We want to put a five-axis arc welding robot into small fabrication shops that can't find welders. We're a young company, and the first machines have to be working at pilot customers this year. Plan on 10 a year. It carries a torch and wire gear of up to 10 kg, with the centre of gravity within 100 mm of the tool flange, for most of a shift. It should reach at least 1,250 mm from the swivel axis to the flange. Pointing straight down, the flange must come as low as 950 mm above the floor. Speeds: swivel 90°/s, both arm joints 60°/s, wrist bend 100°/s, roll 150°/s. It serves a table on each side, so it needs 200° of swivel, and it should return to a seam within ±0.3 mm.

It stands on four M16 floor anchors, 956 mm apart across and 1,146 mm front to back, and may take up 1,200 x 1,400 mm of floor. Keep it under 550 kg, because the customer's hoist has to set it down in one lift. Parked, it must pass a 2.1 m high door. Our control cabinet exists: a 100 V DC servo bus for 1,500 W of motors, 24 V for brakes and switches, 5 V for encoders, one power cable and one signal cable. The tool flange is ISO 9409-1-50-4-M6. Expect spatter and grinding dust. A customer's fitter should be able to change a motor with hand tools.

I'd like parts and materials to stay under €30,000 per arm. We have a general shop with welding, sheet metal, lathes, mills and a grinder. Around us are foundries for iron and light alloys, a forge, plastics moulders, gear cutters, platers, and the usual bearing and drive dealers.

---

**What the arm has to hold all day**

The arm holds its load for most of a shift, so the motors' rated torque must cover the static load. Peak torque is for acceleration only.

I take a 650 mm lower arm, an 880 mm forearm and 122 mm from wrist to flange. With the lower arm 40° forward and the forearm level, the flange is 650 sin 40° + 880 + 122 = 1,420 mm out.

At the elbow, the payload gives 10 x 9.81 x 1.10 = 108 N m. I estimate 107 N m more for forearm and wrist, about 215 in all. At the shoulder, 47 kg hangs on the elbow at a lever of 418 mm, which is 193 N m. The lower arm adds about 50, so roughly 240 N m.

The cabinet allows 1,500 W. I split it into three 400 W motors for swivel, shoulder and elbow, and two of 150 W for the wrist. At 3,000 rpm they give 1.27 and 0.48 N m.

**Screws behind the shoulder, not gearboxes in the joints**

The obvious layout puts a strain wave reducer in each joint. At 160:1, about the most that common sets offer, the 400 W motor gives about 150 N m after losses. That suits the swivel, which lifts nothing, but not an elbow that needs 215. A larger motor breaks the power limit.

A 25 x 5 ball screw pulling on a 220 mm lever gives about 270:1 at mid-stroke. At the shoulder's forward limit the effective lever falls to 165 mm, or 208:1. Rated torque there is still about 235 N m, and the elbow keeps 260.

Two such units swing on trunnions behind the turret. The left one moves a lever on the shoulder shaft. The right one moves a crank that turns freely on that shaft, and a rod carries its motion up to the forearm's tail. This parallelogram keeps the elbow motor low. Carried at the elbow, its 8.3 kg would add 34 N m to the shoulder before any reducer is counted. The screw also sets the forearm's angle to the ground, whatever the lower arm does.

The nut drives a pin on one side only, 84 mm off the screw at the shoulder. At peak torque the screw pulls 450 / 0.165 = 2.7 kN, a moment of 230 N m. The yoke therefore rides on two guide carriages 90 mm apart, which take it as a couple of 2.5 kN.

**Springs to keep the shoulder inside its rating**

240 N m against 235 is a miss. Two spring balancers under the turret's front pull the arm upright. At the backward limit, the weaker of the two, each gives about 650 N at an effective 67 mm, together 87 N m. That leaves about 155 N m. A larger motor would do the same but needs more power than the cabinet has.

**Keeping the wrist light**

A wrist drive, motor with reducer, weighs 3.3 kg. Two of them at the wrist would add 57 N m at the elbow, less perhaps 15 for the chains and wheels saved. That would use up nearly all of the 45 N m in hand. So they lie crosswise in the elbow housing, one each side of the elbow axis, and drive through 9.525 mm roller chains inside the forearm. One chain tilts the drum. The other turns a shaft and a mitre pair that rolls the flange.

With the payload at its limit the bend needs about 24 N m, plus 10 from the roll gear's reaction. The drive is rated at 40. Roll needs 10 and has 22. Jack screws tension the chains.

**Swivel, height and stops**

A size 40 strain wave set turns the turret on one crossed roller ring, 200 x 260 x 25. I estimate 60 kg m² at full reach and 45 more for the motor's rotor and the wave generator, seen through 160:1. The 360 N m peak then reaches 90°/s in 105 x 1.57 / 360 = 0.46 s.

The shoulder stands 1,050 mm above the floor. The screw units' motors hang below their trunnions and must sweep over the base. At this height they clear it by less than 30 mm, so the shoulder can't come much lower. Parked, the elbow housing's tail tops out near 1,880 mm.

Swivel, shoulder and elbow each have a home switch and two overtravel switches, then polyurethane buffers. Another switch trips when the two arms fold or stretch more than 46° from square, and two buffers follow at 52°.

None of the arm's own cables passes the roll axis, but the torch's does, and without a stop it could be wound up and torn. A lug on the back of the tool flange therefore meets one under the wrist's nose at 160° each way. The drive's peak of 30 N m presses them together with 0.9 kN at a radius of 34 mm, which bends the aluminium one at about 50 MPa. The controller ends roll at 150° each way, which costs 60° of the full turn. If roll meets a lug while it creeps to its home switch, it turns back.

**Little play in the load path**

On the Ø45 shaft, 0.02 mm of play in a key would be about 0.6 mm at the flange, so lever and lower arm are each clamped on it by a taper locking assembly good for 1,100 N m, against a peak of 450. Shoulder and elbow run in opposed tapered roller bearings set by peelable shims. The ball nuts are preloaded. The roll axis does have keys, with end screws that clamp gears and sprocket endwise. Pinned joints have one round dowel or a spigot, and one diamond pin, so hole distances may differ slightly.

**Making ten a year**

Ten sets don't pay for dies, but they do pay for wooden patterns. Base and pedestal are sand-cast iron, where mass low down is welcome. Turret, side housings, both arms, elbow housing and wrist fork are sand-cast A356, for the hoist's sake. The forearm's 6 mm wall sees only 400 N m / 113,000 mm³ = 3.5 MPa, so casting and stiffness govern it. Castings need draft, 3 mm of machining stock and cores that can be cleared. Lever and crank are ductile iron.

Most blocks and plates are milled 6061, shafts turned 42CrMo4, flat covers laser-cut sheet. The plinth is welded from box section under an 8 mm deck, with posts at the four anchors.

The price aim favours repeats: one servo for three axes, one screw unit built twice, with a different upper stop and upper switch position, and one wrist drive built twice, apart from the reducer's ratio and an overtravel cam with its switch. Motors, reducers, screws, guides, bearings, chains and mitre gears are bought.

**Spatter, dust and cables**

Spatter burns through rubber bellows, so spiral steel bands cover the screws. Shafts have lip seals or sealed bearings. The cabinet's two cables plug into the left side of the base. Loops on the deck pay out as the turret swivels, and a junction box on the right cheek passes wiring on to the wrist. Power and signal connectors have different shell sizes and can't be swapped.

**Assembly and service**

Plinth, base and pedestal come first, then the swivel drive, lowered in on its plate. The turret follows with its balancers, then lower arm, crank and shaft. Screw units, wrist drives and the wrist's drum and nose are built on the bench. The swivel motor drops on four screws and leaves through a hatch in the base. The other large motors hang in the open. Four M16 eyes on the base's foot take a sling on a spreader. They sit below the centre of gravity, so the arm could roll over as it is lifted: the hook must hang high enough above the spreader to prevent that, a height still to be worked out and checked against the headroom in small shops. The spreader must be wider than the eyes are apart, or the rear legs chafe on the side housings.

**Check against the brief**

- Payload 10 kg: met on rated torque, by estimated masses. Motor temperature over a shift is to be tested.
- Reach: met, 1,420 mm against 1,250.
- Flange low and pointing down: met. With both arms at 40° it is at 1,050 + 498 - 566 - 122 = 860 mm, and 950 is asked.
- Speeds: met for each axis alone; the motors allow 112, 65, 65, 150 and 180°/s, for the 90, 60, 60, 100 and 150 wanted. Roll must compensate for bend, so both can't run at full speed together in the adding direction. Whether the work needs that is still to be asked of the buyer; if so, roll needs a faster drive.
- Swivel: met, 240° for the 200° needed.
- Repeatability ±0.3 mm: to be tested. The wrist chains and the ball bearings at the linkage's pins are the likeliest sources of error. What their play comes to at the flange has to be worked out before release.
- Floor space: met, 1,080 x 1,270 mm of the 1,200 x 1,400 allowed, on the given anchors.
- Parked height: met, about 1,880 mm under a 2,100 mm door.
- Mass: met by estimate. The budget is 425 kg and a piece-by-piece tally comes nearer 465, with 550 as the limit. To be weighed.
- One lift by the hoist: not met yet. The sling's height has to be worked out from the arm's centre of gravity.
- Cabinet and tool flange: met, 1,500 W at 100 V, brakes and switches at 24 V, encoders at 5 V, one power and one signal cable, and the ISO pattern.
- Spatter and dust: not met yet, and to be tested. The screw units' guide rails lie open, and so does a slot for the rod under the elbow housing's tail. Both need steel covers that follow the motion, and the room for them has to be worked out.
- Motor change with hand tools: not met yet, and to be tried on the first arm. The brakes sit in the motors, so the arm must be propped first. Lower arm and forearm each need an adjustable strut for this, bolted on before a motor comes out. Where the struts take hold and how long they must be has to be worked out. Neither strut holds the wrist, so the torch must come off before a wrist motor does. The struts, the steel covers and the sling's height are all still to be settled, and no arm may be released before they are. The model still lacks all of these.
- Cost: not costed. Repeated units and sand casting serve it, but parts and materials must be priced against the €30,000 before release.
- First machines this year: not shown. Delivery times for castings and drives have yet to be asked for and set against the build time.

Weak spots I accept: with the forearm raised above level, the flange can't point straight down, and at the upper limit it is 20° short. The elbow's cover plugs are pressed in on the built arm. Some short cast and milled edges need deburring by hand. 
One I don't accept: the roll lugs have no buffer, and a blow at full speed may break a mitre gear. Roll must get a buffer or an overtravel switch of its own before release; the model has neither yet.

design.py (build123d, millimetres) builds the pieces and their assembly, and ends with product, the parts list, where each made piece names the folder of its shop programs. Its other words: bodies: what moves as one, the first standing still; joins: how the copies of a body hold; joints: a tree, each at 0 in the pose drawn; stops: copies that meet at the end of a range; loops: pins that close a linkage; couples: gears, screws, belts and cables; springs: their two ends; cables: drawn only; order: each copy with the way it comes from, and how far; show: about six seconds of the product at work; yearly: how many are made in a year; spec: the ratings, loads, sizes and flows of such a product; drives: what moves each axis; tools: tool points with their payload. Part 1 of 5:

FILE: design.py
"""A five-axis arc welding robot: strain wave swivel, two swinging ball screw units, a parallelogram and a chain-driven wrist."""

from contextlib import contextmanager
from dataclasses import dataclass, replace
from functools import cache
from math import atan2, ceil, cos, degrees, dist, hypot, pi, radians, sin, sqrt, tan

from build123d import *


# ---------------------------------------------------------------- main sizes

SHOULDER_Z = 1050  # above the floor
LOWER_ARM = 650  # shoulder to elbow
FOREARM = 880  # elbow to wrist
HAND = 122  # wrist to tool flange
LEVER = 220  # shoulder lever, elbow crank and tail
LEAN, DROOP, LEVER_RISE = 2, 17.5, 20
UNIT_X, TRUNNION = 168, (270, -325)  # screw units, from the shoulder
# the controller's limits: swivel each way, lower arm from upright, forearm below level, and the angle between the arms from square
SWIVEL_RANGE, LEAN_RANGE, DROOP_LIMITS, FOLD_RANGE = 120, 40, (-20, 40), 45
OVERTRAVEL, SWIVEL_BRAKING, ARM_BRAKING = 1, 12, 6  # a switch cuts the drives so far past a limit; the brakes then need so much, and a buffer follows
FIT, WIDE_FIT = 0.04, 0.2  # what a spigot is under its bore; from 150 across, where the bore is milled
SNUG = 0.02  # the same, where a spigot centres a strain wave gear
PRESS, TIGHT = 0.05, 0.015  # what a pressed piece is over its bore, and an N7 bore under its bearing
PLUG_PRESS = 0.08  # for plugs, which nothing else holds
NIP, SHIM = 0.3, 0.5  # what a seat is short of the rings that a screw clamps on it; peelable shims, which set a bearing pair
STOCK = 3  # on the machined faces of castings
DRAFT = 1

PITCH = {3: 0.5, 4: 0.7, 5: 0.8, 6: 1, 8: 1.25, 10: 1.5, 12: 1.75, 16: 2, 20: 2.5}
CLEARANCE = {3: 3.4, 4: 4.5, 5: 5.5, 6: 6.6, 8: 9, 10: 11, 12: 13.5, 16: 18}
HEAD = {3: 5.5, 4: 7, 5: 8.5, 6: 10, 8: 13, 10: 16, 16: 24}
COUNTERBORE = {4: 8, 5: 10, 6: 11, 8: 15, 10: 18, 16: 28}
CAP, BUTTON, SUNK = "ISO4762", "ISO7380", "ISO10642"
X, Y, Z = Vector(1, 0, 0), Vector(0, 1, 0), Vector(0, 0, 1)

# ---------------------------------------------------------------- sketches, holes and screw patterns


def polar(radius, angle):
    return radius * cos(radians(angle)), radius * sin(radians(angle))


def ring(circle, count, start=0, centre=(0, 0)):
    return tuple((centre[0] + u, centre[1] + v) for u, v in (polar(circle / 2, start + k * 360 / count) for k in range(count)))


def grid(us, vs):
    return tuple((u, v) for u in us for v in vs)


def both(size):
    return -size, size


def rect(u0, u1, v0, v1, radius=0):
    return [(u0, v0, radius), (u1, v0, radius), (u1, v1, radius), (u0, v1, radius)]


def rounded(corners):
    """The edges round corners (u, v) or (u, v, radius)."""
    arcs = []
    for before, corner, after in zip(corners[-1:] + corners[:-1], corners, corners[1:] + corners[:1]):
        tip, radius = Vector(*corner[:2]), corner[2] if len(corner) > 2 else 0
        back, on = (Vector(*before[:2]) - tip).normalized(), (Vector(*after[:2]) - tip).normalized()
        half = radians(back.get_angle(on)) / 2
        crown = tip + (back + on).normalized() * (radius / sin(half) - radius) if radius else None
        arcs.append((tip + back * (radius / tan(half)), crown, tip + on * (radius / tan(half))))
    edges = []
    for (start, crown, end), (following, _, _) in zip(arcs, arcs[1:] + arcs[:1]):
        if crown is not None:
            edges.append(Edge.make_three_point_arc(start, crown, end))
        if (following - end).length > 1e-5:
            edges.append(Edge.make_line(end, following))
    return edges


def outline(corners, plane=Plane.XY):
    face = Face(Wire(rounded(corners)))
    return plane * (face if face.normal_at().Z > 0 else -face)


def plan(corners, z=0):
    """A sketch in x and y."""
    return outline(corners, Plane.XY.offset(z))


def side(corners, x=0):
    """A sketch in y and z."""
    return outline(corners, Plane.YZ.offset(x))


def front(corners, y=0):
    """A sketch in x and z; it extrudes toward -y."""
    return outline(corners, Plane.XZ.offset(-y))


def disc(d, u=0, v=0):
    return rect(u - d / 2, u + d / 2, v - d / 2, v + d / 2, d / 2)


def chamfered(profile):
    """Points (radius, z) of a turned profile given as (diameter, z) or (diameter, z, chamfer)."""
    tips, points = [Vector(p[0] / 2, p[1]) for p in profile], []
    for k, corner in enumerate(profile):
        if len(corner) > 2:
            points += [tips[k] + (tips[n % len(tips)] - tips[k]).normalized() * corner[2] for n in (k - 1, k + 1)]
        else:
            points.append(tips[k])
    return [(p.X, p.Y) for p in points]


def turned(profile):
    """The half section of a turned piece, to revolve about Z."""
    return front(chamfered(profile))


def tube(bore, d, z0, z1, edge=0):
    return [(a, z, edge) if edge and a else (a, z) for a, z in ((bore, z0), (d, z0), (d, z1), (bore, z1))]


@dataclass(frozen=True)
class Seat:
    """A flat face: a point on it, the way it looks, and the two directions in which spots on it are given."""

    origin: Vector
    way: Vector
    u: Vector
    v: Vector

    def point(self, spot=(0, 0), above=0):
        return self.origin + self.u * spot[0] + self.v * spot[1] + self.way * above

    def place(self, spot=(0, 0), above=0):
        return Location(Plane(self.point(spot, above), x_dir=self.u, z_dir=self.way))

    def raised(self, above):
        return Seat(self.point(above=above), self.way, self.u, self.v)

    def flipped(self):
        return Seat(self.origin, -self.way, self.u, self.v)


def seat(way, x=0, y=0, z=0):
    return Seat(Vector(x, y, z), way, *((Y, Z) if way.X else (X, Z) if way.Y else (X, Y)))


TOP = seat(Z)


@dataclass(frozen=True)
class Bore:
    """A hole: "drill", "tap", "ream", or flat-bottomed "pocket" and "seat" (bored to H7)."""

    kind: str
    at: Vector
    way: Vector
    d: float
    depth: float
    through: bool = False
    lead: float = 0  # 45 degree chamfer or countersink at the mouth
    pitch: float = 0

    @property
    def drill(self):
        return round(round((self.d - self.pitch - 0.2 * (self.kind == "ream")) * 20) / 20, 2)

    @property
    def drilled(self):
        return self.depth + (0 if self.through else {"tap": 2 * self.pitch, "ream": 1}.get(self.kind, 0))

    def solid(self):
        wall = [(0, 0), (self.d + 2 * self.lead, 0)] + [(self.d, -self.lead)] * bool(self.lead) + [(self.d, -self.depth)]
        if self.through or self.kind in ("pocket", "seat"):
            wall += [(0, -self.depth)]
        else:
            wall += [(self.drill, -self.depth), (self.drill, -self.drilled)] * (self.kind != "drill")
            wall += [(0, -self.drilled - self.drill / 2 / tan(radians(70)))]
        return Plane(self.at, z_dir=self.way) * Solid.revolve(turned(wall), 360, Axis.Z)


def bores(kind, face, d, depth, spots=((0, 0),), through=False, lead=None, pitch=0):
    lead = 0.5 * (kind in ("seat", "ream")) if lead is None else lead
    return [Bore(kind, face.point(s), face.way, d, depth, through, lead, pitch or (PITCH[d] if kind == "tap" else 0)) for s in spots]


def cut(holes):
    add([hole.solid() for hole in holes], mode=Mode.SUBTRACT)


def blend(axis, level, radius):
    """Fillets the edges that lie in a plane across an axis."""
    fillet(edges().filter_by_position(axis, level - 0.01, level + 0.01).filter_by(lambda edge: abs(edge.bounding_box().size.dot(axis.direction)) < 0.01),
           radius)


def face_off(face, corners=None, height=2 * STOCK + 6):
    """Machines a casting down to a face: all over, or within an outline."""
    corners = corners or rect(-1500, 1500, -1500, 1500)
    hand = face.u.cross(face.v).dot(face.way)
    sketch = outline([(c[0], c[1] * hand, *c[2:]) for c in corners], Plane(face.origin, x_dir=face.u, z_dir=face.way))
    extrude(sketch, height, mode=Mode.SUBTRACT)


@dataclass(frozen=True)
class Screws:
    """A pattern of screws. Its faces are always the joint face, looking toward the heads; grip runs from there to where the head bears."""

    d: int
    length: int
    grip: float
    spots: tuple
    head: str = CAP

    def tapped(self, face, through=0):
        depth = through or ceil(self.length - self.grip + 1.5 * PITCH[self.d])
        return bores("tap", face, self.d, depth, self.spots, bool(through))

    def cleared(self, face, thick=0):
        thick, d = thick or self.grip, CLEARANCE[self.d]
        sink = (2.24 * self.d - d) / 2 * (self.head == SUNK)
        holes = bores("drill", face.raised(thick), d, thick, self.spots, True, sink)
        if thick > self.grip:
            holes += bores("pocket", face.raised(thick), COUNTERBORE[self.d], thick - self.grip, self.spots)
        return holes

    def places(self, face):
        return [face.place(spot, self.grip) for spot in self.spots]


@dataclass(frozen=True)
class Dowels:
    """Pins that stand half in each of two pieces. A round dowel or a spigot locates the joint, and a diamond pin only clocks it"""

    d: int
    length: int
    spots: tuple

    def reamed(self, face, through=0):
        return bores("ream", face, self.d, through or self.length / 2 + 1, self.spots, bool(through))

    def places(self, face):
        """The last is the diamond pin, with its lands across the line from the dowel, or from the spigot at the face's origin."""
        centre, pin = (face.point(spot, -self.length / 2) for spot in ((0, 0), *self.spots)[-2:])
        return [face.place(spot, -self.length / 2) for spot in self.spots[:-1]] + [Location(Plane(pin, x_dir=pin - centre, z_dir=face.way))]


EARTH_LUG = 0.8
SWITCH_THREAD, SWITCH_PITCH, SWITCH_NUT_H, SWITCH_GAP = 8, 1, 4, 1  # inductive switches sense steel at 2, and are set to half of that
SWITCH_SPACING = 2 * SWITCH_THREAD  # two that stand closer than this disturb each other


def earth_screw(*spot):
    return Screws(5, 10, EARTH_LUG, (spot,), BUTTON)


NIPPLE, NIPPLE_THREAD = 6, 5.5  # flush grease nipples


def grease_way(face, length):
    return bores("tap", face, NIPPLE, NIPPLE_THREAD + 2) + bores("drill", face, 4, length, through=True)


# Circular connectors: the shell's thread, poles and amperes. No two shells mate; an inlet has pins and an outlet has sleeves, so nothing live stands bare
SHELLS = {"Motor": (24, 7, 13), "Feedback": (27, 26, 5), "Power": (33, 16, 13), "Signal": (39, 55, 5)}


def shell_holes(face, thick, spots):
    return [hole for kind, spot in spots.items() for hole in bores("drill", face, SHELLS[kind][0] + 0.4, thick, [spot], True)]


def keyway(width, z0, z1, floor):
    """A keyseat in a shaft along Z, open toward +x."""
    return side(rect(*both(width / 2), z0, z1, width / 2), floor)


def turn_piece(profile, holes=()):
    with BuildPart() as part:
        revolve(turned(profile), Axis.Z)
        if holes:
            cut(holes)
    return part.part


def flat_piece(corners, thick, holes=()):
    with BuildPart() as part:
        extrude(plan(corners), thick)
        if holes:
            cut(holes)
    return part.part


# ---------------------------------------------------------------- plinth and base (about the swivel axis, z from the floor)

PLINTH_X, PLINTH_FRONT, PLINTH_REAR, PLINTH_TOP, DECK = 540, -745, 525, 88, 8
BEAM_W, BEAM_H, BEAM_WALL, BEAM_R = 40, PLINTH_TOP - DECK, 3, 4.5
RIB_Y = (-410, 200)
ANCHOR_INSET, ANCHOR_POST = 62, (CLEARANCE[16], 30)  # the site's four M16 floor anchors pass through posts under the deck
ANCHOR_SPOTS = grid(both(PLINTH_X - ANCHOR_INSET), (PLINTH_FRONT + ANCHOR_INSET, PLINTH_REAR - ANCHOR_INSET))
RAIL_LENGTH, END_LENGTH, RIB_LENGTH = PLINTH_REAR - PLINTH_FRONT - BEAM_W, 2 * PLINTH_X - BEAM_W, 2 * (PLINTH_X - BEAM_W)  # along their middles
BASE_X, BASE_FRONT, BASE_REAR, BASE_TOP, BASE_WALL = 252, -438, 250, 350, 7
FOOT_X, FOOT_FRONT, FOOT_REAR, FOOT_TOP, FOOT_THICK = 290, -510, 305, 120, 9
BOSS_D, BOSS_TOP, PEDESTAL_PILOT = 400, 385, 250
FOOT_BOLT_Y = (-476, 279)
FOOT_BOLTS = Screws(16, 50, FOOT_TOP - PLINTH_TOP - 2, grid(both(190), FOOT_BOLT_Y))
EYE_SPOTS, EYE_THREAD = grid(both(255), FOOT_BOLT_Y), 16  # a four-leg sling on a spreader
PEDESTAL_BOLTS = Screws(16, 50, 28, ring(350, 8, 22.5))
PAD_X, PANEL_Y, PANEL_Z, PANEL = 256, 8, 236, 3
PANEL_OUTLINE, PANEL_WINDOW = rect(*both(88), *both(98), 4), rect(*both(68), *both(72), 12)
PANEL_SCREWS = Screws(5, 12, PANEL, grid(both(79), both(88)), BUTTON)
PANEL_SEATS = {s: seat(X * s, PAD_X * s, PANEL_Y, PANEL_Z) for s in (1, -1)}
PANEL_SOCKETS = dict(zip(("Signal", "Feedback", "Power", "Motor"), grid(both(38), both(42))))
# a hatch in the rear wall reaches the wiring and the swivel motor, which comes out through it
HATCH_SEAT, HATCH_OUTLINE, HATCH_WINDOW = seat(Y, y=BASE_REAR + 4, z=PANEL_Z), rect(*both(134), *both(98), 4), rect(*both(115), *both(82), 12)
HATCH_SCREWS = Screws(5, 12, PANEL, grid((-125, 0, 125), both(90)), BUTTON)
LABEL = 1.5
DATA_SEATS = [seat(Z, x, -388, BASE_TOP) for x in both(132)]
DATA_OUTLINE, DATA_SCREWS = rect(*both(85), *both(28), 2), Screws(3, 8, LABEL, grid(both(78), (0,)), BUTTON)

DECK_OUTLINE = rect(*both(PLINTH_X), PLINTH_FRONT, PLINTH_REAR, BEAM_R)
DECK_HOLES = FOOT_BOLTS.cleared(TOP, DECK) + bores("drill", TOP.raised(DECK), ANCHOR_POST[0], DECK, ANCHOR_SPOTS, True)


def make_plinth_deck():
    return flat_piece(DECK_OUTLINE, DECK, DECK_HOLES)


def plinth_beam(length, mitre=0):
    """Box section along x; its +y side is the long one."""
    longer = BEAM_W * tan(radians(mitre))
    with BuildPart() as part:
        extrude(side(rect(*both(BEAM_W / 2), *both(BEAM_H / 2), BEAM_R)), length, both=True)
        inside = rect(*both(BEAM_W / 2 - BEAM_WALL), *both(BEAM_H / 2 - BEAM_WALL), BEAM_R - BEAM_WALL)
        extrude(side(inside), length, both=True, mode=Mode.SUBTRACT)
        ends = [(-length / 2 + longer, -BEAM_W), (length / 2 - longer, -BEAM_W), (length / 2 + longer, BEAM_W), (-length / 2 - longer, BEAM_W)]
        extrude(plan(ends), BEAM_H, both=True, mode=Mode.INTERSECT)
    return part.part


def make_plinth_rail():
    return plinth_beam(RAIL_LENGTH, 45)


def make_plinth_end():
    return plinth_beam(END_LENGTH, 45)


def make_plinth_rib():
    return plinth_beam(RIB_LENGTH)


def make_anchor_post():
    return turn_piece(tube(*ANCHOR_POST, 0, BEAM_H))


BASE_UNDERSIDE, BASE_SEAT = seat(-Z, z=PLINTH_TOP), seat(Z, z=BOSS_TOP)
BASE_HOLES = [
    *FOOT_BOLTS.cleared(seat(Z, z=PLINTH_TOP), FOOT_TOP - PLINTH_TOP),
    *bores("tap", seat(Z, z=FOOT_TOP), EYE_THREAD, FOOT_TOP - PLINTH_TOP, EYE_SPOTS, True),
    *bores("seat", BASE_SEAT, PEDESTAL_PILOT, 12, through=True, lead=1),
    *PEDESTAL_BOLTS.tapped(BASE_SEAT, BOSS_TOP - BASE_TOP + BASE_WALL),
    *(h for face in PANEL_SEATS.values() for h in PANEL_SCREWS.tapped(face, 18)),
    *HATCH_SCREWS.tapped(HATCH_SEAT, 18),
    *(h for face in DATA_SEATS for h in DATA_SCREWS.tapped(face, BASE_WALL)),
]


@cache
def base_casting():
    low = PLINTH_TOP - STOCK
    with BuildPart() as part:
        extrude(plan(rect(*both(FOOT_X), FOOT_FRONT, FOOT_REAR, 14), low), FOOT_TOP - low, taper=DRAFT)
        extrude(plan(rect(*both(BASE_X + 2), BASE_FRONT - 2, BASE_REAR + 2, 16), FOOT_TOP), BASE_TOP - FOOT_TOP, taper=DRAFT)
        blend(Axis.Z, BASE_TOP, 6)
        fillet(faces().filter_by(Plane.XY).sort_by(Axis.Z)[1].inner_wires()[0].edges(), 5)
        extrude(side(rect(PANEL_Y - 94, PANEL_Y + 94, PANEL_Z - 104, PANEL_Z + 104, 8)), PAD_X, both=True)
        extrude(front(rect(*both(140), PANEL_Z - 104, PANEL_Z + 104, 8), HATCH_SEAT.origin.Y), 20)
        extrude(plan(disc(BOSS_D + 2), BASE_TOP), BOSS_TOP + STOCK - BASE_TOP, taper=DRAFT)
        # the room inside
        inside = BASE_X + 2 - BASE_WALL
        with BuildPart(mode=Mode.SUBTRACT):
            room = rect(*both(inside), BASE_FRONT - 2 + BASE_WALL, BASE_REAR + 2 - BASE_WALL, 12)
            extrude(plan(room, low), BASE_TOP - BASE_WALL - low, taper=DRAFT)
            blend(Axis.Z, BASE_TOP - BASE_WALL, 5)
            recess = rect(*both(FOOT_X - 14), FOOT_FRONT + 14, FOOT_REAR - 14, 12)
            extrude(plan(recess, low), FOOT_TOP - FOOT_THICK - low, taper=3 * DRAFT)
            blend(Axis.Z, FOOT_TOP - FOOT_THICK, 4)
            for x, y in FOOT_BOLTS.spots + EYE_SPOTS:
                extrude(plan(disc(50, x, y), FOOT_TOP - FOOT_THICK), FOOT_TOP - FOOT_THICK - low, dir=-Z, taper=3 * DRAFT, mode=Mode.SUBTRACT)
            extrude(plan(disc(310), BASE_TOP - BASE_WALL), BOSS_TOP - 12 - BASE_TOP + BASE_WALL, taper=3 * DRAFT)
            extrude(plan(disc(PEDESTAL_PILOT - 2 * STOCK), BOSS_TOP - 12), 12 + STOCK)
        for face in PANEL_SEATS.values():
            face_off(face.raised(-20), PANEL_WINDOW, 20)
        face_off(HATCH_SEAT.raised(-20), HATCH_WINDOW, 20)
    return part.part


def make_base():
    with BuildPart() as part:
        add(base_casting())
        face_off(BASE_UNDERSIDE)
        face_off(BASE_SEAT)
        cut(BASE_HOLES)
    return part.part


PANEL_HOLES = PANEL_SCREWS.cleared(TOP) + shell_holes(TOP.raised(PANEL), PANEL, PANEL_SOCKETS)


def make_connector_panel():
    return flat_piece(PANEL_OUTLINE, PANEL, PANEL_HOLES)


def make_hatch_cover():
    return flat_piece(HATCH_OUTLINE, PANEL, HATCH_SCREWS.cleared(TOP))


def make_data_plate():
    return flat_piece(DATA_OUTLINE, LABEL, DATA_SCREWS.cleared(TOP))


# ---------------------------------------------------------------- pedestal and swivel drive

COLUMN_D, FLANGE_TOP, COLUMN_TOP, COLUMN_WALL = 290, 415, 652, 9
SWIVEL_BEARING, SWIVEL_BEARING_Z = (200, 260, 25), 625
LEDGE_Z, LEDGE_BORE, ABUTMENT_BORE = 548, 200, 246
TURRET_Z = 670
SPLINE_Z, SPLINE_D, SPLINE_H, CUP_TOP, CUP_BOSS = 566, 135, 25, 619, 64
SWIVEL_PLATE_H, LUG_CIRCLE, LUG_AT = 20, 176, 270
LUG_D, LUG_H, LUG_BOLT, LUG_SHANK = 36, 38, 16, 32
BUFFERS = {"Swivel buffer": (30, 30, 8, 13), "Fold buffer": (40, 15, 8, 10), "Bend buffer": (20, 25, 6, 10)}  # diameter and height, and the stud's
MOTOR_PILOT, MOTOR_SHAFT, MOTOR_COLLAR, MOTOR_SHOULDER, MOTOR_END = 70, 14, 17, 18, 40
PLATE_BORE, PLATE_SPIGOT, MOUNT_H, MOUNT_TOP, MOTOR_SEAL = 106, 4, 10, 17, (MOTOR_COLLAR, 30, 7)
MOTOR_SEAL_SUNK = 2  # below the mount's top, with its lip up, toward the reducer's grease
SWIVEL_MOTOR_Z = LEDGE_Z - PLATE_SPIGOT - MOUNT_H
RETAINER_SCREWS = Screws(6, 20, 8, ring(275, 12, 15))
PLATE_SCREWS, PLATE_DOWEL = Screws(8, 25, 11, ring(216, 8, 22.5)), Dowels(8, 20, ((-108, 0),))
MOTOR_SCREWS = Screws(6, 16, 7, ring(90, 4, 45))
MOUNT_SCREWS = Screws(6, 20, MOUNT_H, ring(144, 4, 22.5))  # undone from below, they let the motor down with its wave generator
SPLINE_SCREWS = Screws(8, 40, SPLINE_H, ring(120, 8, 0))
CUP_SCREWS = Screws(10, 25, 13, ring(46, 8))
GREASE_PLUG = Screws(10, 12, 0, ((0, 0),))
HUB_RING_SCREWS = Screws(6, 20, 12, ring(LUG_CIRCLE, 8, 22.5))
TURRET_SCREWS = Screws(10, 40, 22, ring(180, 12, 15), SUNK)
TURRET_DOWEL = Dowels(8, 20, ((90, 0),))
TURRET_PILOT, HUB_COLLAR, SEAL_D = 150, 215, 240
SWIVEL_SWITCH_TIP = SWIVEL_BEARING_Z - HUB_RING_SCREWS.grip - LUG_H - SWITCH_GAP - LEDGE_Z
SWIVEL_TRIP = SWIVEL_RANGE + OVERTRAVEL + round(degrees(LUG_D / LUG_CIRCLE))  # where the lug's edge is then
SWIVEL_STOP = SWIVEL_RANGE + OVERTRAVEL + SWIVEL_BRAKING
STOP_SPOT = polar(LUG_CIRCLE / 2, LUG_AT)
SWIVEL_SWITCHES = tuple(polar(LUG_CIRCLE / 2, LUG_AT + a) for a in (0, *both(SWIVEL_TRIP)))
PLATE_UNDERSIDE, PLATE_FACE, BASE_EARTH = seat(-Z, z=-PLATE_SPIGOT), TOP.raised(SWIVEL_PLATE_H), earth_screw(LUG_CIRCLE / 2, 0)
STOP_BLOCK_H, STOP_BLOCK_SCREWS, STOP_BLOCK_DOWELS = 37, Screws(10, 40, 26, grid((0,), (85, 106))), Dowels(8, 20, grid(both(18), (104,)))

PEDESTAL_TOP, LEDGE = seat(Z, z=COLUMN_TOP), seat(Z, z=LEDGE_Z)
PEDESTAL_NIPPLE = seat(Y, y=COLUMN_D / 2 + 0.4, z=SWIVEL_BEARING_Z + SWIVEL_BEARING[2] / 2)  # over the groove in the bearing's outer ring
PEDESTAL_HOLES = [
    *PEDESTAL_BOLTS.cleared(BASE_SEAT, FLANGE_TOP - BOSS_TOP),
    *bores("seat", PEDESTAL_TOP, SWIVEL_BEARING[1], COLUMN_TOP - SWIVEL_BEARING_Z, lead=1),
    *bores("pocket", seat(Z, z=SWIVEL_BEARING_Z), ABUTMENT_BORE, SWIVEL_BEARING_Z - LEDGE_Z),
    *bores("seat", LEDGE, LEDGE_BORE, 16, through=True),
    *RETAINER_SCREWS.tapped(PEDESTAL_TOP),
    *PLATE_SCREWS.tapped(LEDGE, 16),
    *PLATE_DOWEL.reamed(LEDGE, 16),
    *grease_way(PEDESTAL_NIPPLE, 16),
]


@cache
def pedestal_casting():
    low, high = BOSS_TOP - STOCK, COLUMN_TOP + STOCK
    foot = COLUMN_D + 2 * (high - FLANGE_TOP) * tan(radians(DRAFT))
    inside = COLUMN_D - 2 * COLUMN_WALL
    r = lambda d, z, radius=0: (d / 2, z, radius)
    wall = [
        r(PEDESTAL_PILOT - 20, low - 6), r(PEDESTAL_PILOT + 2 * STOCK, low - 6), r(PEDESTAL_PILOT + 2 * STOCK + 1, low),
        r(BOSS_D + 1, low), r(BOSS_D - 1, FLANGE_TOP, 3), r(foot, FLANGE_TOP, 6), r(COLUMN_D, high),
        r(ABUTMENT_BORE - 2 * STOCK, high), r(ABUTMENT_BORE - 2 * STOCK, SWIVEL_BEARING_Z - 10), r(inside + 2, SWIVEL_BEARING_Z - 30, 6),
        r(inside + 3, LEDGE_Z, 4), r(ABUTMENT_BORE - 2, LEDGE_Z), r(ABUTMENT_BORE - 6, LEDGE_Z + STOCK), r(LEDGE_BORE - 2 * STOCK, LEDGE_Z + STOCK),
        r(LEDGE_BORE - 2 * STOCK, LEDGE_Z - 16), r(inside + 4, LEDGE_Z - 16, 6), r(foot - 2 * COLUMN_WALL, FLANGE_TOP, 6), r(PEDESTAL_PILOT - 20, low + 12),
    ]
    with BuildPart() as part:
        revolve(front(wall), Axis.Z)
    return part.part


def make_pedestal():
    with BuildPart() as part:
        add(pedestal_casting())
        face_off(PEDESTAL_TOP)
        revolve(turned(tube(PEDESTAL_PILOT - WIDE_FIT, BOSS_D + 10, BOSS_TOP - 20, BOSS_TOP)), Axis.Z, mode=Mode.SUBTRACT)
        face_off(seat(-Z, z=BOSS_TOP - 6))
        cut(PEDESTAL_HOLES)
    return part.part


def swivel_plate(spare=0):
    """spare: what is left for grinding on the three diameters that centre the gear."""
    bore, spigot, pilot, floor = PLATE_BORE - spare, LEDGE_BORE - SNUG + spare, SPLINE_D - spare, SPLINE_Z - LEDGE_Z
    return [(bore, -PLATE_SPIGOT, 0.5), (spigot, -PLATE_SPIGOT, 0.5), (spigot, 0), (SEAL_D, 0, 0.5), (SEAL_D, SWIVEL_PLATE_H, 0.5),
            (pilot, SWIVEL_PLATE_H, 0.5), (pilot, floor), (bore, floor, 0.5)]


SWIVEL_PLATE_HOLES = [
    *PLATE_SCREWS.cleared(TOP, SWIVEL_PLATE_H),
    *PLATE_DOWEL.reamed(PLATE_FACE, SWIVEL_PLATE_H),
    *MOUNT_SCREWS.tapped(PLATE_UNDERSIDE),
    *SPLINE_SCREWS.tapped(TOP.raised(SPLINE_Z - LEDGE_Z), SPLINE_Z - LEDGE_Z + PLATE_SPIGOT),
    *bores("tap", PLATE_FACE, SWITCH_THREAD, SWIVEL_PLATE_H + PLATE_SPIGOT, SWIVEL_SWITCHES, True, pitch=SWITCH_PITCH),
    *STOP_BLOCK_SCREWS.tapped(PLATE_FACE, SWIVEL_PLATE_H + PLATE_SPIGOT),
    *STOP_BLOCK_DOWELS.reamed(PLATE_FACE, SWIVEL_PLATE_H),
    *BASE_EARTH.tapped(PLATE_UNDERSIDE),
]


def make_swivel_plate():
    return turn_piece(swivel_plate(), SWIVEL_PLATE_HOLES)


MOTOR_MOUNT = [(MOTOR_SEAL[1], 4), (MOTOR_PILOT, 4), (MOTOR_PILOT, 0, 0.5), (156, 0, 0.5), (156, MOUNT_H, 0.5), (PLATE_BORE - SNUG, MOUNT_H),
               (PLATE_BORE - SNUG, MOUNT_TOP, 0.5), (MOTOR_SEAL[1], MOUNT_TOP, 0.5)]
MOTOR_MOUNT_HOLES = MOTOR_SCREWS.cleared(TOP, MOUNT_TOP) + MOUNT_SCREWS.cleared(seat(-Z, z=MOUNT_H))


def make_motor_mount():
    return turn_piece(MOTOR_MOUNT, MOTOR_MOUNT_HOLES)


def buffer_seat(s):
    """The stop block's flank, square to the lug's path; u points outward."""
    out = Vector(*polar(1, LUG_AT + s * SWIVEL_STOP))
    onward = Z.cross(out) * s
    return Seat(out * LUG_CIRCLE / 2 + onward * (LUG_D / 2 + BUFFERS["Swivel buffer"][1]) + Z * 21, -onward, out, Z)


def stud_hole(name, face, through=0):
    _, _, stud, length = BUFFERS[name]
    return bores("tap", face, stud, through or length + 2, through=bool(through))


SWIVEL_BUFFER_SEATS = [buffer_seat(s) for s in (1, -1)]
STOP_FLANK = [tuple(SWIVEL_BUFFER_SEATS[0].point((u, 0)))[:2] for u in (-30, 19)] + [(22, 118)]
STOP_BLOCK = [(x, y, 2) for x, y in STOP_FLANK] + [(-x, y, 2) for x, y in reversed(STOP_FLANK)]
STOP_BLOCK_HOLES = STOP_BLOCK_SCREWS.cleared(TOP, STOP_BLOCK_H) + STOP_BLOCK_DOWELS.reamed(seat(-Z))
STOP_BLOCK_STUDS = [hole for face in SWIVEL_BUFFER_SEATS for hole in stud_hole("Swivel buffer", face)]


def make_stop_block():
    return flat_piece(STOP_BLOCK, STOP_BLOCK_H, STOP_BLOCK_HOLES + STOP_BLOCK_STUDS)


HUB_H, CUP_SEAT = TURRET_Z - SWIVEL_BEARING_Z, CUP_TOP - SWIVEL_BEARING_Z
SWIVEL_HUB = [(0, CUP_SEAT), (CUP_BOSS, CUP_SEAT), (CUP_BOSS, CUP_SEAT - 2, 0.5), (110 - FIT, CUP_SEAT - 2, 0.5), (110 - FIT, NIP), (SWIVEL_BEARING[0], NIP, 1),
              (SWIVEL_BEARING[0], SWIVEL_BEARING[2]), (HUB_COLLAR, SWIVEL_BEARING[2], 0.5), (HUB_COLLAR, HUB_H, 1), (TURRET_PILOT - WIDE_FIT, HUB_H),
              (TURRET_PILOT - WIDE_FIT, HUB_H + 6, 1), (138, HUB_H + 6, 0.5), (138, CUP_SEAT + CUP_SCREWS.grip), (0, CUP_SEAT + CUP_SCREWS.grip)]
HUB_FLOOR, HUB_UNDERSIDE = TOP.raised(CUP_SEAT + CUP_SCREWS.grip), seat(-Z, z=NIP)
SWIVEL_HUB_HOLES = [
    *CUP_SCREWS.cleared(TOP.raised(CUP_SEAT)),
    *GREASE_PLUG.tapped(HUB_FLOOR, CUP_SCREWS.grip),
    *HUB_RING_SCREWS.tapped(HUB_UNDERSIDE),
    *bores("tap", HUB_UNDERSIDE, LUG_BOLT, LUG_SHANK - HUB_RING_SCREWS.grip + 3, [STOP_SPOT]),
    *TURRET_SCREWS.tapped(TOP.raised(HUB_H)),
    *TURRET_DOWEL.reamed(TOP.raised(HUB_H)),
]


def make_swivel_hub():
    return turn_piece(SWIVEL_HUB, SWIVEL_HUB_HOLES)


HUB_RING = tube(110, HUB_COLLAR, -HUB_RING_SCREWS.grip, 0, 0.5)
HUB_RING_HOLES = HUB_RING_SCREWS.cleared(seat(-Z)) + bores("drill", TOP, CLEARANCE[LUG_BOLT], HUB_RING_SCREWS.grip, [STOP_SPOT], True)


def make_hub_ring():
    return turn_piece(HUB_RING, HUB_RING_HOLES)


RETAINER_H = 15
BEARING_RETAINER = [(SEAL_D, -2, 0.5), (SWIVEL_BEARING[1] - WIDE_FIT, -2, 0.5), (SWIVEL_BEARING[1] - WIDE_FIT, NIP), (COLUMN_D, NIP, 0.5),
                    (COLUMN_D, RETAINER_H, 1), (SEAL_D, RETAINER_H, 1)]
BEARING_RETAINER_HOLES = RETAINER_SCREWS.cleared(TOP, RETAINER_H)


def make_bearing_retainer():
    return turn_piece(BEARING_RETAINER, BEARING_RETAINER_HOLES)


STOP_LUG = [(0, -LUG_H), (LUG_D, -LUG_H, 1), (LUG_D, 0, 0.5), (LUG_BOLT, 0), (LUG_BOLT, LUG_SHANK, 1.5), (0, LUG_SHANK)]
STOP_LUG_HOLES = bores("drill", seat(Y, y=LUG_D / 2, z=-10), 10, LUG_D, through=True)  # for a tommy bar


def make_stop_lug():
    return turn_piece(STOP_LUG, STOP_LUG_HOLES)


# ---------------------------------------------------------------- turret (about the shoulder)

FLOOR, FLOOR_THICK = TURRET_Z - SHOULDER_Z, 14
CHEEK_IN, CHEEK_OUT, CHEEK_WALL, CHEEK_TOP = 152, 210, 10, 88
WING_IN, WING_OUT = 160, 181
NOSE_Y, KNEE_Z, SLOPE = -214, -73, 42
BODY_FRONT, BODY_REAR, BODY_TOP = -127, 125, -135
LUG_IN, LUG_OUT, LUG_R = 78, 116, 45
SHOULDER_BEARING, SHOULDER_BEARING_X = (45, 75, 20), 180
PIN_BEARING = (20, 47, 14)  # 6204, at every pin of the linkage
PIN_SHOULDER = 41  # the bore that clears its inner ring
CHEEK_BORE, PIN_BORE = SHOULDER_BEARING[1], PIN_BEARING[1] - TIGHT
BALANCER_X, BALANCER_Y, BALANCER_NECK = 134, -172, 36
SHEET = 2
SHOULDER_CAP_H, END_CAP_H = 8, 12
SHOULDER_CAP_SCREWS = Screws(8, 25, SHOULDER_CAP_H, ring(100, 6))
END_CAP_SCREWS = Screws(8, 25, END_CAP_H, SHOULDER_CAP_SCREWS.spots, SUNK)
SIDE_SCREWS = Screws(8, 45, 32, grid(both(92), (-172, -245)) + ((-92, -340),))
SIDE_ARM_SCREWS = Screws(8, 45, 32, ((92, -340),))
SIDE_DOWELS = Dowels(8, 20, ((-92, -300), (92, -208)))
BALANCER_SCREWS = Screws(5, 25, FLOOR_THICK, ring(54, 4, 45), SUNK)
COVER_X, COVER_SLOPE, NOTCH_X, NOTCH_AT, COVER_R = 176, 165, 104, 120, 3
COVER_SCREWS = Screws(5, 12, SHEET, grid(both(169), (-345, -240, -135)), BUTTON)
SLOPE_SCREWS = Screws(5, 12, SHEET, grid(both(169), (30, 130)), BUTTON)
NAME_Z, NAME_OUTLINE = -218, rect(*both(141), *both(48), 3)
NAME_SCREWS = Screws(3, 6, LABEL, grid(both(133), both(40)), BUTTON)
CLINCH_D = 4.2  # the hole for a self-clinching M3 nut or standoff
CLIP_TAB = 2  # cable clips, on the rear wall
LEAD_CLIPS, TAIL_CLIPS, TWIN_CLIP = (Screws(5, 12, CLIP_TAB, spots, BUTTON)
                                     for spots in (grid((50, -135), (-160,)), grid((-30, -135), (-196,)), [(-141, -350)]))

UNDERSIDE, NOSE_SEAT, REAR_WALL = seat(-Z, z=FLOOR), seat(-Y, y=NOSE_Y), seat(Y, y=BODY_REAR)
SLOPE_SEAT = Seat(Vector(0, NOSE_Y, KNEE_Z), Vector(0, *polar(1, 180 - SLOPE)), X, Vector(0, *polar(1, 90 - SLOPE)))
KNEE_SEAT = Seat(Vector(0, NOSE_Y + 0.5, KNEE_Z), Vector(0, *polar(1, 180 - SLOPE / 2)), X,
                 Vector(0, *polar(1, 90 - SLOPE / 2)))  # clears the bend of the cover
CHEEK_SEATS = {s: seat(X * s, CHEEK_OUT * s) for s in (1, -1)}
LUG_SEATS = {s: seat(X * s, LUG_OUT * s, *TRUNNION) for s in (1, -1)}
BALANCER_SEATS = {s: seat(Z, BALANCER_X * s, BALANCER_Y, FLOOR) for s in (1, -1)}
LUG_SEAT_DEPTH, TURRET_LUG_FACE = 30, 2 * LUG_R - 10
CHEEK_NIPPLES = {s: seat(Z, (SHOULDER_BEARING_X - 5) * s, z=CHEEK_TOP - 0.3) for s in (1, -1)}  # between seal and bearing
TIE_HOLES = bores("drill", seat(-Z, z=TRUNNION[1] - LUG_R), 8.5, 10, grid(both(60), (150, 225)), True)  # hold the casting down on the mill
# through bolts hold it on either cheek; their heads lie in cast recesses under the side housings
STAY_SPOTS, STAY_RECESS = grid(both(45), (-190, -260, -330)), 6
STAY_HOLES = [h for face in CHEEK_SEATS.values() for h in bores("drill", face.raised(-STAY_RECESS), 8.5, CHEEK_WALL, STAY_SPOTS, True)]
TURRET_HOLES = [
    *bores("seat", UNDERSIDE, TURRET_PILOT, 22, through=True, lead=1),
    *TURRET_SCREWS.cleared(UNDERSIDE.flipped(), 22),
    *TURRET_DOWEL.reamed(UNDERSIDE, 22),
    *TIE_HOLES,
    *STAY_HOLES,
    *COVER_SCREWS.tapped(NOSE_SEAT),
    *SLOPE_SCREWS.tapped(SLOPE_SEAT),
    *(h for screws in (LEAD_CLIPS, TAIL_CLIPS, TWIN_CLIP) for h in screws.tapped(REAR_WALL, 10)),
]
for s in (1, -1):
    TURRET_HOLES += [
        *bores("seat", CHEEK_SEATS[s], CHEEK_BORE, CHEEK_OUT - CHEEK_IN, through=True, lead=1),
        *SHOULDER_CAP_SCREWS.tapped(CHEEK_SEATS[s]),
        *grease_way(CHEEK_NIPPLES[s], CHEEK_TOP - CHEEK_BORE / 2),
        *SIDE_SCREWS.tapped(CHEEK_SEATS[s]),
        *SIDE_ARM_SCREWS.tapped(CHEEK_SEATS[s]),
        *SIDE_DOWELS.reamed(CHEEK_SEATS[s]),
        *bores("seat", LUG_SEATS[s], PIN_BORE, LUG_SEAT_DEPTH),
        *bores("pocket", LUG_SEATS[s].raised(-LUG_SEAT_DEPTH), PIN_SHOULDER, LUG_OUT - LUG_IN - LUG_SEAT_DEPTH, through=True),
        *bores("seat", BALANCER_SEATS[s].flipped(), BALANCER_NECK, FLOOR_THICK, through=True),
        *BALANCER_SCREWS.cleared(BALANCER_SEATS[s], FLOOR_THICK),
    ]


def on_slope(along, above=0):
    point = SLOPE_SEAT.point((0, along), above)
    return point.Y, point.Z


def cheek_hollow():
    return [(BODY_FRONT + 11, FLOOR + FLOOR_THICK, 6), (BODY_REAR - 11, FLOOR + FLOOR_THICK, 6), (BODY_REAR - 11, -111, 20), (81, 52, 20),
            (55, CHEEK_TOP - 11, 20), (-64, CHEEK_TOP - 11, 8), (-89, 49, 8), (-89, BODY_TOP + 10, 8), (BODY_FRONT + 11, BODY_TOP - 6, 8)]


def wing_hollow():
    return [(NOSE_Y + 20, FLOOR + FLOOR_THICK, 6), (BODY_FRONT, FLOOR + FLOOR_THICK, 6), (BODY_FRONT, BODY_TOP + 2, 6), (-100, BODY_TOP + 18, 6),
            (*on_slope(146, -20), 6), (*on_slope(8, -20), 6)]


@cache
def turret_casting():
    low, nose = FLOOR - STOCK, NOSE_Y - 2
    knee = (nose, KNEE_Z + 2 * tan(radians(SLOPE / 2)), 8)
    cheek = [(BODY_FRONT, low), (BODY_REAR, low), (BODY_REAR, -110, 30), (92, 58, 30), (60, CHEEK_TOP, 30), (*on_slope(216, 0.5), 16),
             (*on_slope(171, 0.5), 6), (-100, BODY_TOP + 16, 6), (BODY_FRONT, BODY_TOP, 6)]
    (y, z), web = TRUNNION, CHEEK_OUT - CHEEK_WALL
    lug = [(BODY_REAR - 5, z - LUG_R), (y + LUG_R, z - LUG_R, LUG_R), (y + LUG_R, z + LUG_R, LUG_R), (y - 30, z + LUG_R, 30), (BODY_REAR - 5, z + 110)]
    with BuildPart() as part:
        extrude(side(cheek, CHEEK_IN), CHEEK_OUT + STOCK - CHEEK_IN, taper=DRAFT)
        extrude(side([(nose, low), (-95, low), on_slope(178, 2), knee], CHEEK_IN), WING_OUT - CHEEK_IN, taper=DRAFT)
        extrude(side(rect(nose - 5, BODY_FRONT, FLOOR + FLOOR_THICK, CHEEK_TOP), CHEEK_IN), WING_IN - CHEEK_IN, mode=Mode.SUBTRACT)
        # the hollows of wing and cheek, the bosses, the floor
        with BuildPart(mode=Mode.SUBTRACT):
            extrude(side(wing_hollow(), CHEEK_IN), WING_OUT - CHEEK_WALL - CHEEK_IN)
            blend(Axis.X, WING_OUT - CHEEK_WALL, 4)
        with BuildPart(mode=Mode.SUBTRACT):
            extrude(side(cheek_hollow(), CHEEK_IN), web - CHEEK_IN)
            blend(Axis.X, web, 4)
            extrude(side(disc(118), CHEEK_IN), web - CHEEK_IN, mode=Mode.SUBTRACT)
            extrude(side(rect(-5, 5, FLOOR, 0), web - 28), 28, mode=Mode.SUBTRACT)
            extrude(side(rect(-7, 7, 0, CHEEK_TOP), CHEEK_IN), web - CHEEK_IN, mode=Mode.SUBTRACT)
            for spot in SIDE_SCREWS.spots + SIDE_ARM_SCREWS.spots + SIDE_DOWELS.spots:
                extrude(side(disc(22, *spot), web - 14), 14, mode=Mode.SUBTRACT)
            for spot in STAY_SPOTS:
                extrude(side(disc(36, *spot), web - STAY_RECESS), STAY_RECESS, mode=Mode.SUBTRACT)
        for spot in STAY_SPOTS:
            extrude(side(disc(22, *spot), CHEEK_OUT + STOCK), STAY_RECESS + STOCK, dir=-X, taper=5 * DRAFT, mode=Mode.SUBTRACT)
        extrude(side(rect(nose, BODY_REAR, low, FLOOR + FLOOR_THICK)), CHEEK_IN)
        extrude(side(rect(BODY_REAR - 10, BODY_REAR, low, BODY_TOP - 15)), CHEEK_IN)
        extrude(side(lug, LUG_OUT - 14), 14)
        extrude(side(disc(2 * LUG_R - 16, y, z), LUG_IN), LUG_OUT + 2 - LUG_IN)
        extrude(side(rect(BODY_REAR - 5, y - 20, z - LUG_R, z - LUG_R + 10)), LUG_OUT - 10)
        mirror(about=Plane.YZ)
        extrude(plan(disc(214), FLOOR), 22)
        extrude(plan(disc(TURRET_PILOT - 2 * STOCK), low), 22 + STOCK, mode=Mode.SUBTRACT)
        extrude(side(disc(SHOULDER_BEARING[1] - 2 * STOCK)), 250, both=True, mode=Mode.SUBTRACT)
        extrude(side(disc(PIN_SHOULDER - 2 * STOCK, y, z)), 125, both=True, mode=Mode.SUBTRACT)
    return part.part


def make_turret():
    with BuildPart() as part:
        add(turret_casting())
        face_off(UNDERSIDE)
        face_off(NOSE_SEAT)
        face_off(SLOPE_SEAT)
        face_off(KNEE_SEAT)
        for s in (1, -1):
            face_off(CHEEK_SEATS[s])
            face_off(LUG_SEATS[s], disc(TURRET_LUG_FACE), STOCK)
        cut(TURRET_HOLES)
    return part.part


PANEL_OUT, ARM_IN, ARM_OUT, ARM_R, ARM_START = 255, 218, 265, 53, -5
TRUNNION_CAP_SCREWS = Screws(5, 16, 7, ring(64, 4, 45), SUNK)


def side_housing_holes(s):
    joint, end = CHEEK_SEATS[s], seat(X * s, ARM_OUT * s, *TRUNNION)
    return [*SIDE_SCREWS.cleared(joint, PANEL_OUT - CHEEK_OUT), *SIDE_ARM_SCREWS.cleared(joint, ARM_OUT - CHEEK_OUT), *SIDE_DOWELS.reamed(joint.flipped()),
            *bores("seat", end, PIN_BEARING[1], ARM_OUT - ARM_IN, through=True), *TRUNNION_CAP_SCREWS.tapped(end)]


def side_hollows():
    """The outline, mouth and floor of the hollows in the panel and in the arm."""
    y, z = TRUNNION
    return [(rect(-76, 76, FLOOR + 16, BODY_TOP - 26, 10), CHEEK_OUT - STOCK, PANEL_OUT - 8),
            (rect(BODY_REAR + 6, y - 46, z - ARM_R + 11, z + ARM_R - 11, 10), ARM_IN, ARM_OUT - 9)]


@cache
def side_housing_casting():
    (y, z), joint = TRUNNION, CHEEK_OUT - STOCK
    arm = [(ARM_START, z - ARM_R, 5), (y + ARM_R, z - ARM_R, ARM_R), (y + ARM_R, z + ARM_R, ARM_R), (ARM_START, z + ARM_R, 5)]
    with BuildPart() as part:
        with BuildPart():
            extrude(side(rect(BODY_FRONT + 4, BODY_REAR - 4, FLOOR + 1, BODY_TOP - 8, 18), ARM_IN), PANEL_OUT - ARM_IN, taper=DRAFT)
            chamfer(faces().sort_by(Axis.X)[-1].edges(), 12)
        with BuildPart():
            extrude(side(arm, ARM_IN), ARM_OUT - ARM_IN, taper=DRAFT)
            fillet(faces().sort_by(Axis.X)[-1].edges(), 3)
        extrude(side(disc(86, y, z), ARM_OUT), 2, taper=DRAFT)
        flange = side(rect(BODY_FRONT, BODY_REAR, FLOOR, BODY_TOP, 8), ARM_IN)
        extrude(flange, 10, taper=DRAFT)
        extrude(flange, ARM_IN - joint, dir=-X, taper=DRAFT)
        with BuildPart(mode=Mode.SUBTRACT):
            for corners, mouth, top in side_hollows():
                extrude(side(corners, mouth), top - mouth, taper=DRAFT)
                blend(Axis.X, top, 4)
            extrude(side(disc(PIN_BEARING[1] - 2 * STOCK, y, z), ARM_IN), ARM_OUT + 2 - ARM_IN)
    return part.part


def side_housing(s):
    with BuildPart() as part:
        add(side_housing_casting() if s > 0 else side_housing_casting().mirror(Plane.YZ))
        face_off(CHEEK_SEATS[s].flipped())
        face_off(seat(X * s, ARM_OUT * s))
        cut(side_housing_holes(s))
    return part.part


def make_left_housing():
    return side_housing(1)


def make_right_housing():
    return side_housing(-1)


COVER_HOLES = [*COVER_SCREWS.cleared(NOSE_SEAT), *SLOPE_SCREWS.cleared(SLOPE_SEAT)]
NAME_SEAT = seat(-Y, 0, NOSE_Y - SHEET, NAME_Z)


def make_front_cover():
    knee = (NOSE_Y - SHEET, KNEE_Z + SHEET * tan(radians(SLOPE / 2)), COVER_R + SHEET)
    fold = [(NOSE_Y, FLOOR), (NOSE_Y, KNEE_Z, COVER_R), on_slope(COVER_SLOPE), on_slope(COVER_SLOPE, SHEET), knee, (NOSE_Y - SHEET, FLOOR)]
    with BuildPart() as part:
        extrude(side(fold), COVER_X, both=True)
        face_off(SLOPE_SEAT.raised(-1), rect(*both(NOTCH_X), NOTCH_AT, COVER_SLOPE + 10, 4))
        cut(COVER_HOLES + bores("drill", NAME_SEAT, CLINCH_D, SHEET, NAME_SCREWS.spots, True))
    return part.part


def make_name_plate():
    return flat_piece(NAME_OUTLINE, LABEL, NAME_SCREWS.cleared(TOP))


# ---------------------------------------------------------------- junction box: its floor lies on the end cap, x to the rear, y down, z outward

BOX_SEAT = seat(-X, -CHEEK_OUT - END_CAP_H)
BOX_U, BOX_V, BOX_DEEP, BOX_SHEET, BOX_R = (-95, 128), (-85, 122), 122, 1.5, 1.5
BOX_GAP, BOX_RELIEF, BOX_BUTT = 3.5, 5, BOX_SHEET + 0.2  # the bends stop short of the corners; above that relief, the end walls lap the side walls
BOX_SCREWS = Screws(6, 12, BOX_SHEET, grid(both(30), both(70)))  # clear of the board
PILLAR_SPOTS = grid((BOX_U[0] + 16, BOX_U[1] - 16), (BOX_V[0] + 16, BOX_V[1] - 16))
PILLAR_SCREWS = Screws(5, 12, BOX_SHEET, PILLAR_SPOTS, BUTTON)
BOARD_AT, BOARD_OUTLINE, BOARD_THICK, BOARD_LIFT = (8, 25), rect(*both(84), *both(34), 3), 2, 20
BOARD_SCREWS = Screws(3, 6, BOARD_THICK, (*grid(both(79), both(29)), (-37.5, 0)), "ISO7045")  # the fifth takes the push of a driver on the terminals
STANDOFF_SPOTS = tuple((BOARD_AT[0] + u, BOARD_AT[1] + v) for u, v in BOARD_SCREWS.spots)
BOX_EARTH = replace(earth_screw(108, -25), grip=BOX_SHEET)
BOX_REAR, GLAND_THREAD = seat(X, BOX_U[1]), 16
BOX_SOCKETS, BOX_GLANDS = {"Signal": (3, 72), "Power": (72, 72)}, grid((-30, 18, 52, 84), (20,))
BOX_FLOOR_HOLES = [
    *BOX_SCREWS.cleared(TOP),
    *PILLAR_SCREWS.cleared(TOP),
    *bores("drill", TOP.raised(BOX_SHEET), CLINCH_D, BOX_SHEET, STANDOFF_SPOTS, True),
    *BOX_EARTH.cleared(TOP),
]
BOX_WALL_HOLES = [
    *shell_holes(BOX_REAR, BOX_SHEET, BOX_SOCKETS),
    *bores("drill", BOX_REAR, GLAND_THREAD + 0.4, BOX_SHEET, BOX_GLANDS, True),
]


def box_fold(a, b):
    t, r = BOX_SHEET, BOX_R
    return [(a, BOX_DEEP), (a, 0, r + t), (b, 0, r + t), (b, BOX_DEEP), (b - t, BOX_DEEP), (b - t, t, r), (a + t, t, r), (a + t, BOX_DEEP)]

def make_junction_box():
    with BuildPart() as part:
        extrude(side(box_fold(*BOX_V), BOX_U[0] + BOX_GAP), BOX_U[1] - BOX_U[0] - 2 * BOX_GAP)
        extrude(front(box_fold(*BOX_U), BOX_V[1] - BOX_GAP), BOX_V[1] - BOX_V[0] - 2 * BOX_GAP)
        sides = [rect(BOX_U[0] + BOX_BUTT, BOX_U[1] - BOX_BUTT, v, v + BOX_SHEET) for v in (BOX_V[0], BOX_V[1] - BOX_SHEET)]
        ends = [rect(u, u + BOX_SHEET, *BOX_V) for u in (BOX_U[0], BOX_U[1] - BOX_SHEET)]
        extrude([plan(wall, BOX_RELIEF) for wall in sides + ends], BOX_DEEP - BOX_RELIEF)
        cut(BOX_FLOOR_HOLES + BOX_WALL_HOLES)
    return part.part


BOX_LID = rect(*BOX_U, *BOX_V, 1)


def make_box_lid():
    return flat_piece(BOX_LID, BOX_SHEET, PILLAR_SCREWS.cleared(TOP))


PILLAR_H, PILLAR_SCREW = BOX_DEEP - BOX_SHEET, Screws(5, 12, BOX_SHEET, ((0, 0),))
BOX_PILLAR = tube(0, 12, 0, PILLAR_H, 0.5)
BOX_PILLAR_HOLES = PILLAR_SCREW.tapped(TOP.raised(PILLAR_H)) + PILLAR_SCREW.tapped(seat(-Z))


def make_box_pillar():
    return turn_piece(BOX_PILLAR, BOX_PILLAR_HOLES)


BOARD_HOLE = 3.2
# three blocks of terminals along each long edge, as the first way's place, the pitch and the number of ways; power keeps 12 from the signals
BOARD_ROW, BOARD_BLOCKS = 22, {"power": (-69, 5, 6), "encoders": (-32, 3.5, 15), "switches": (25, 3.5, 12)}


def terminal_x(block, way):
    first, pitch, _ = BOARD_BLOCKS[block]
    return first + way * pitch


def make_junction_board():
    return flat_piece(BOARD_OUTLINE, BOARD_THICK, bores("drill", TOP.raised(BOARD_THICK), BOARD_HOLE, BOARD_THICK, BOARD_SCREWS.spots, True))


# ---------------------------------------------------------------- shoulder shaft, lever and crank

SHAFT_D, SLEEVE_D, ROOT_X = SHOULDER_BEARING[0], 52, 100  # the sleeves keep within the 32009's abutment
LOCK_D, LOCK_H, LOCK_RECESS = 75, 24, 33  # arm and lever are each clamped on the shaft by a taper locking assembly, which has no play
NUT_SPACER_H, SHAFT_NUT_H = 5, 11  # the spacer keeps the locknut off the bearing's cage
LEVER_IN, LEVER_OUT, LEVER_HUB, LEVER_END, LEVER_NUT_H, NUT_PITCH = 227, 277, 130, 98, 14, 1.5
BEARING_OUT = SHOULDER_BEARING_X + SHOULDER_BEARING[2]
SHAFT_ENDS = (-BEARING_OUT - NUT_SPACER_H - SHAFT_NUT_H - 1.5, LEVER_OUT + LEVER_NUT_H + 1)
SHOULDER_SHAFT = [(0, SHAFT_ENDS[0]), (SHAFT_D, SHAFT_ENDS[0], 1.5), (SHAFT_D, CHEEK_IN), (SLEEVE_D, CHEEK_IN, 1), (SLEEVE_D, SHOULDER_BEARING_X, 1),
                  (SHAFT_D, SHOULDER_BEARING_X), (SHAFT_D, SHAFT_ENDS[1], 1.5), (0, SHAFT_ENDS[1])]
SHAFT_THREADS = ((SHAFT_ENDS[0], -BEARING_OUT - 2), (SHAFT_ENDS[1], LEVER_OUT - 2))


def make_shoulder_shaft():
    return turn_piece(SHOULDER_SHAFT)


CAP_D, CAP_SEAL, CHEEK_SEAL = 170, (SLEEVE_D, 68, 8), (SLEEVE_D, CHEEK_BORE, 12)
CAP_SPIGOT = [(CAP_SEAL[1], BEARING_OUT + SHIM - CHEEK_OUT, 0.3), (CHEEK_BORE - FIT, BEARING_OUT + SHIM - CHEEK_OUT, 0.5), (CHEEK_BORE - FIT, 0),
              (CAP_D, 0, 0.5)]
SHOULDER_CAP = [*CAP_SPIGOT, (CAP_D, SHOULDER_CAP_H, 1.5), (CAP_SEAL[1], SHOULDER_CAP_H, 1)]
SHOULDER_CAP_HOLES = SHOULDER_CAP_SCREWS.cleared(TOP)
END_CAP = [(0, END_CAP_H - 3), (CAP_SEAL[1], END_CAP_H - 3), *CAP_SPIGOT, (CAP_D, END_CAP_H, 1.5), (0, END_CAP_H)]
END_CAP_HOLES = END_CAP_SCREWS.cleared(TOP) + BOX_SCREWS.tapped(TOP.raised(END_CAP_H), END_CAP_H)


def make_shoulder_cap():
    return turn_piece(SHOULDER_CAP, SHOULDER_CAP_HOLES)


def make_end_cap():
    return turn_piece(END_CAP, END_CAP_HOLES)


CRANK_BEARING, CRANK_IN, CRANK_OUT, CRANK_HUB_OUT, CRANK_SHOULDER = (45, 75, 16), -102, -123, -142, -108
CRANK_HUB_BORE, CRANK_PIN_FACE = 67, 76
CRANK_STACK = CRANK_SHOULDER - 2 * CRANK_BEARING[2]
LEVER_SLEEVE = tube(SHAFT_D + 0.05, SLEEVE_D, 0, LEVER_IN - BEARING_OUT, 0.5)
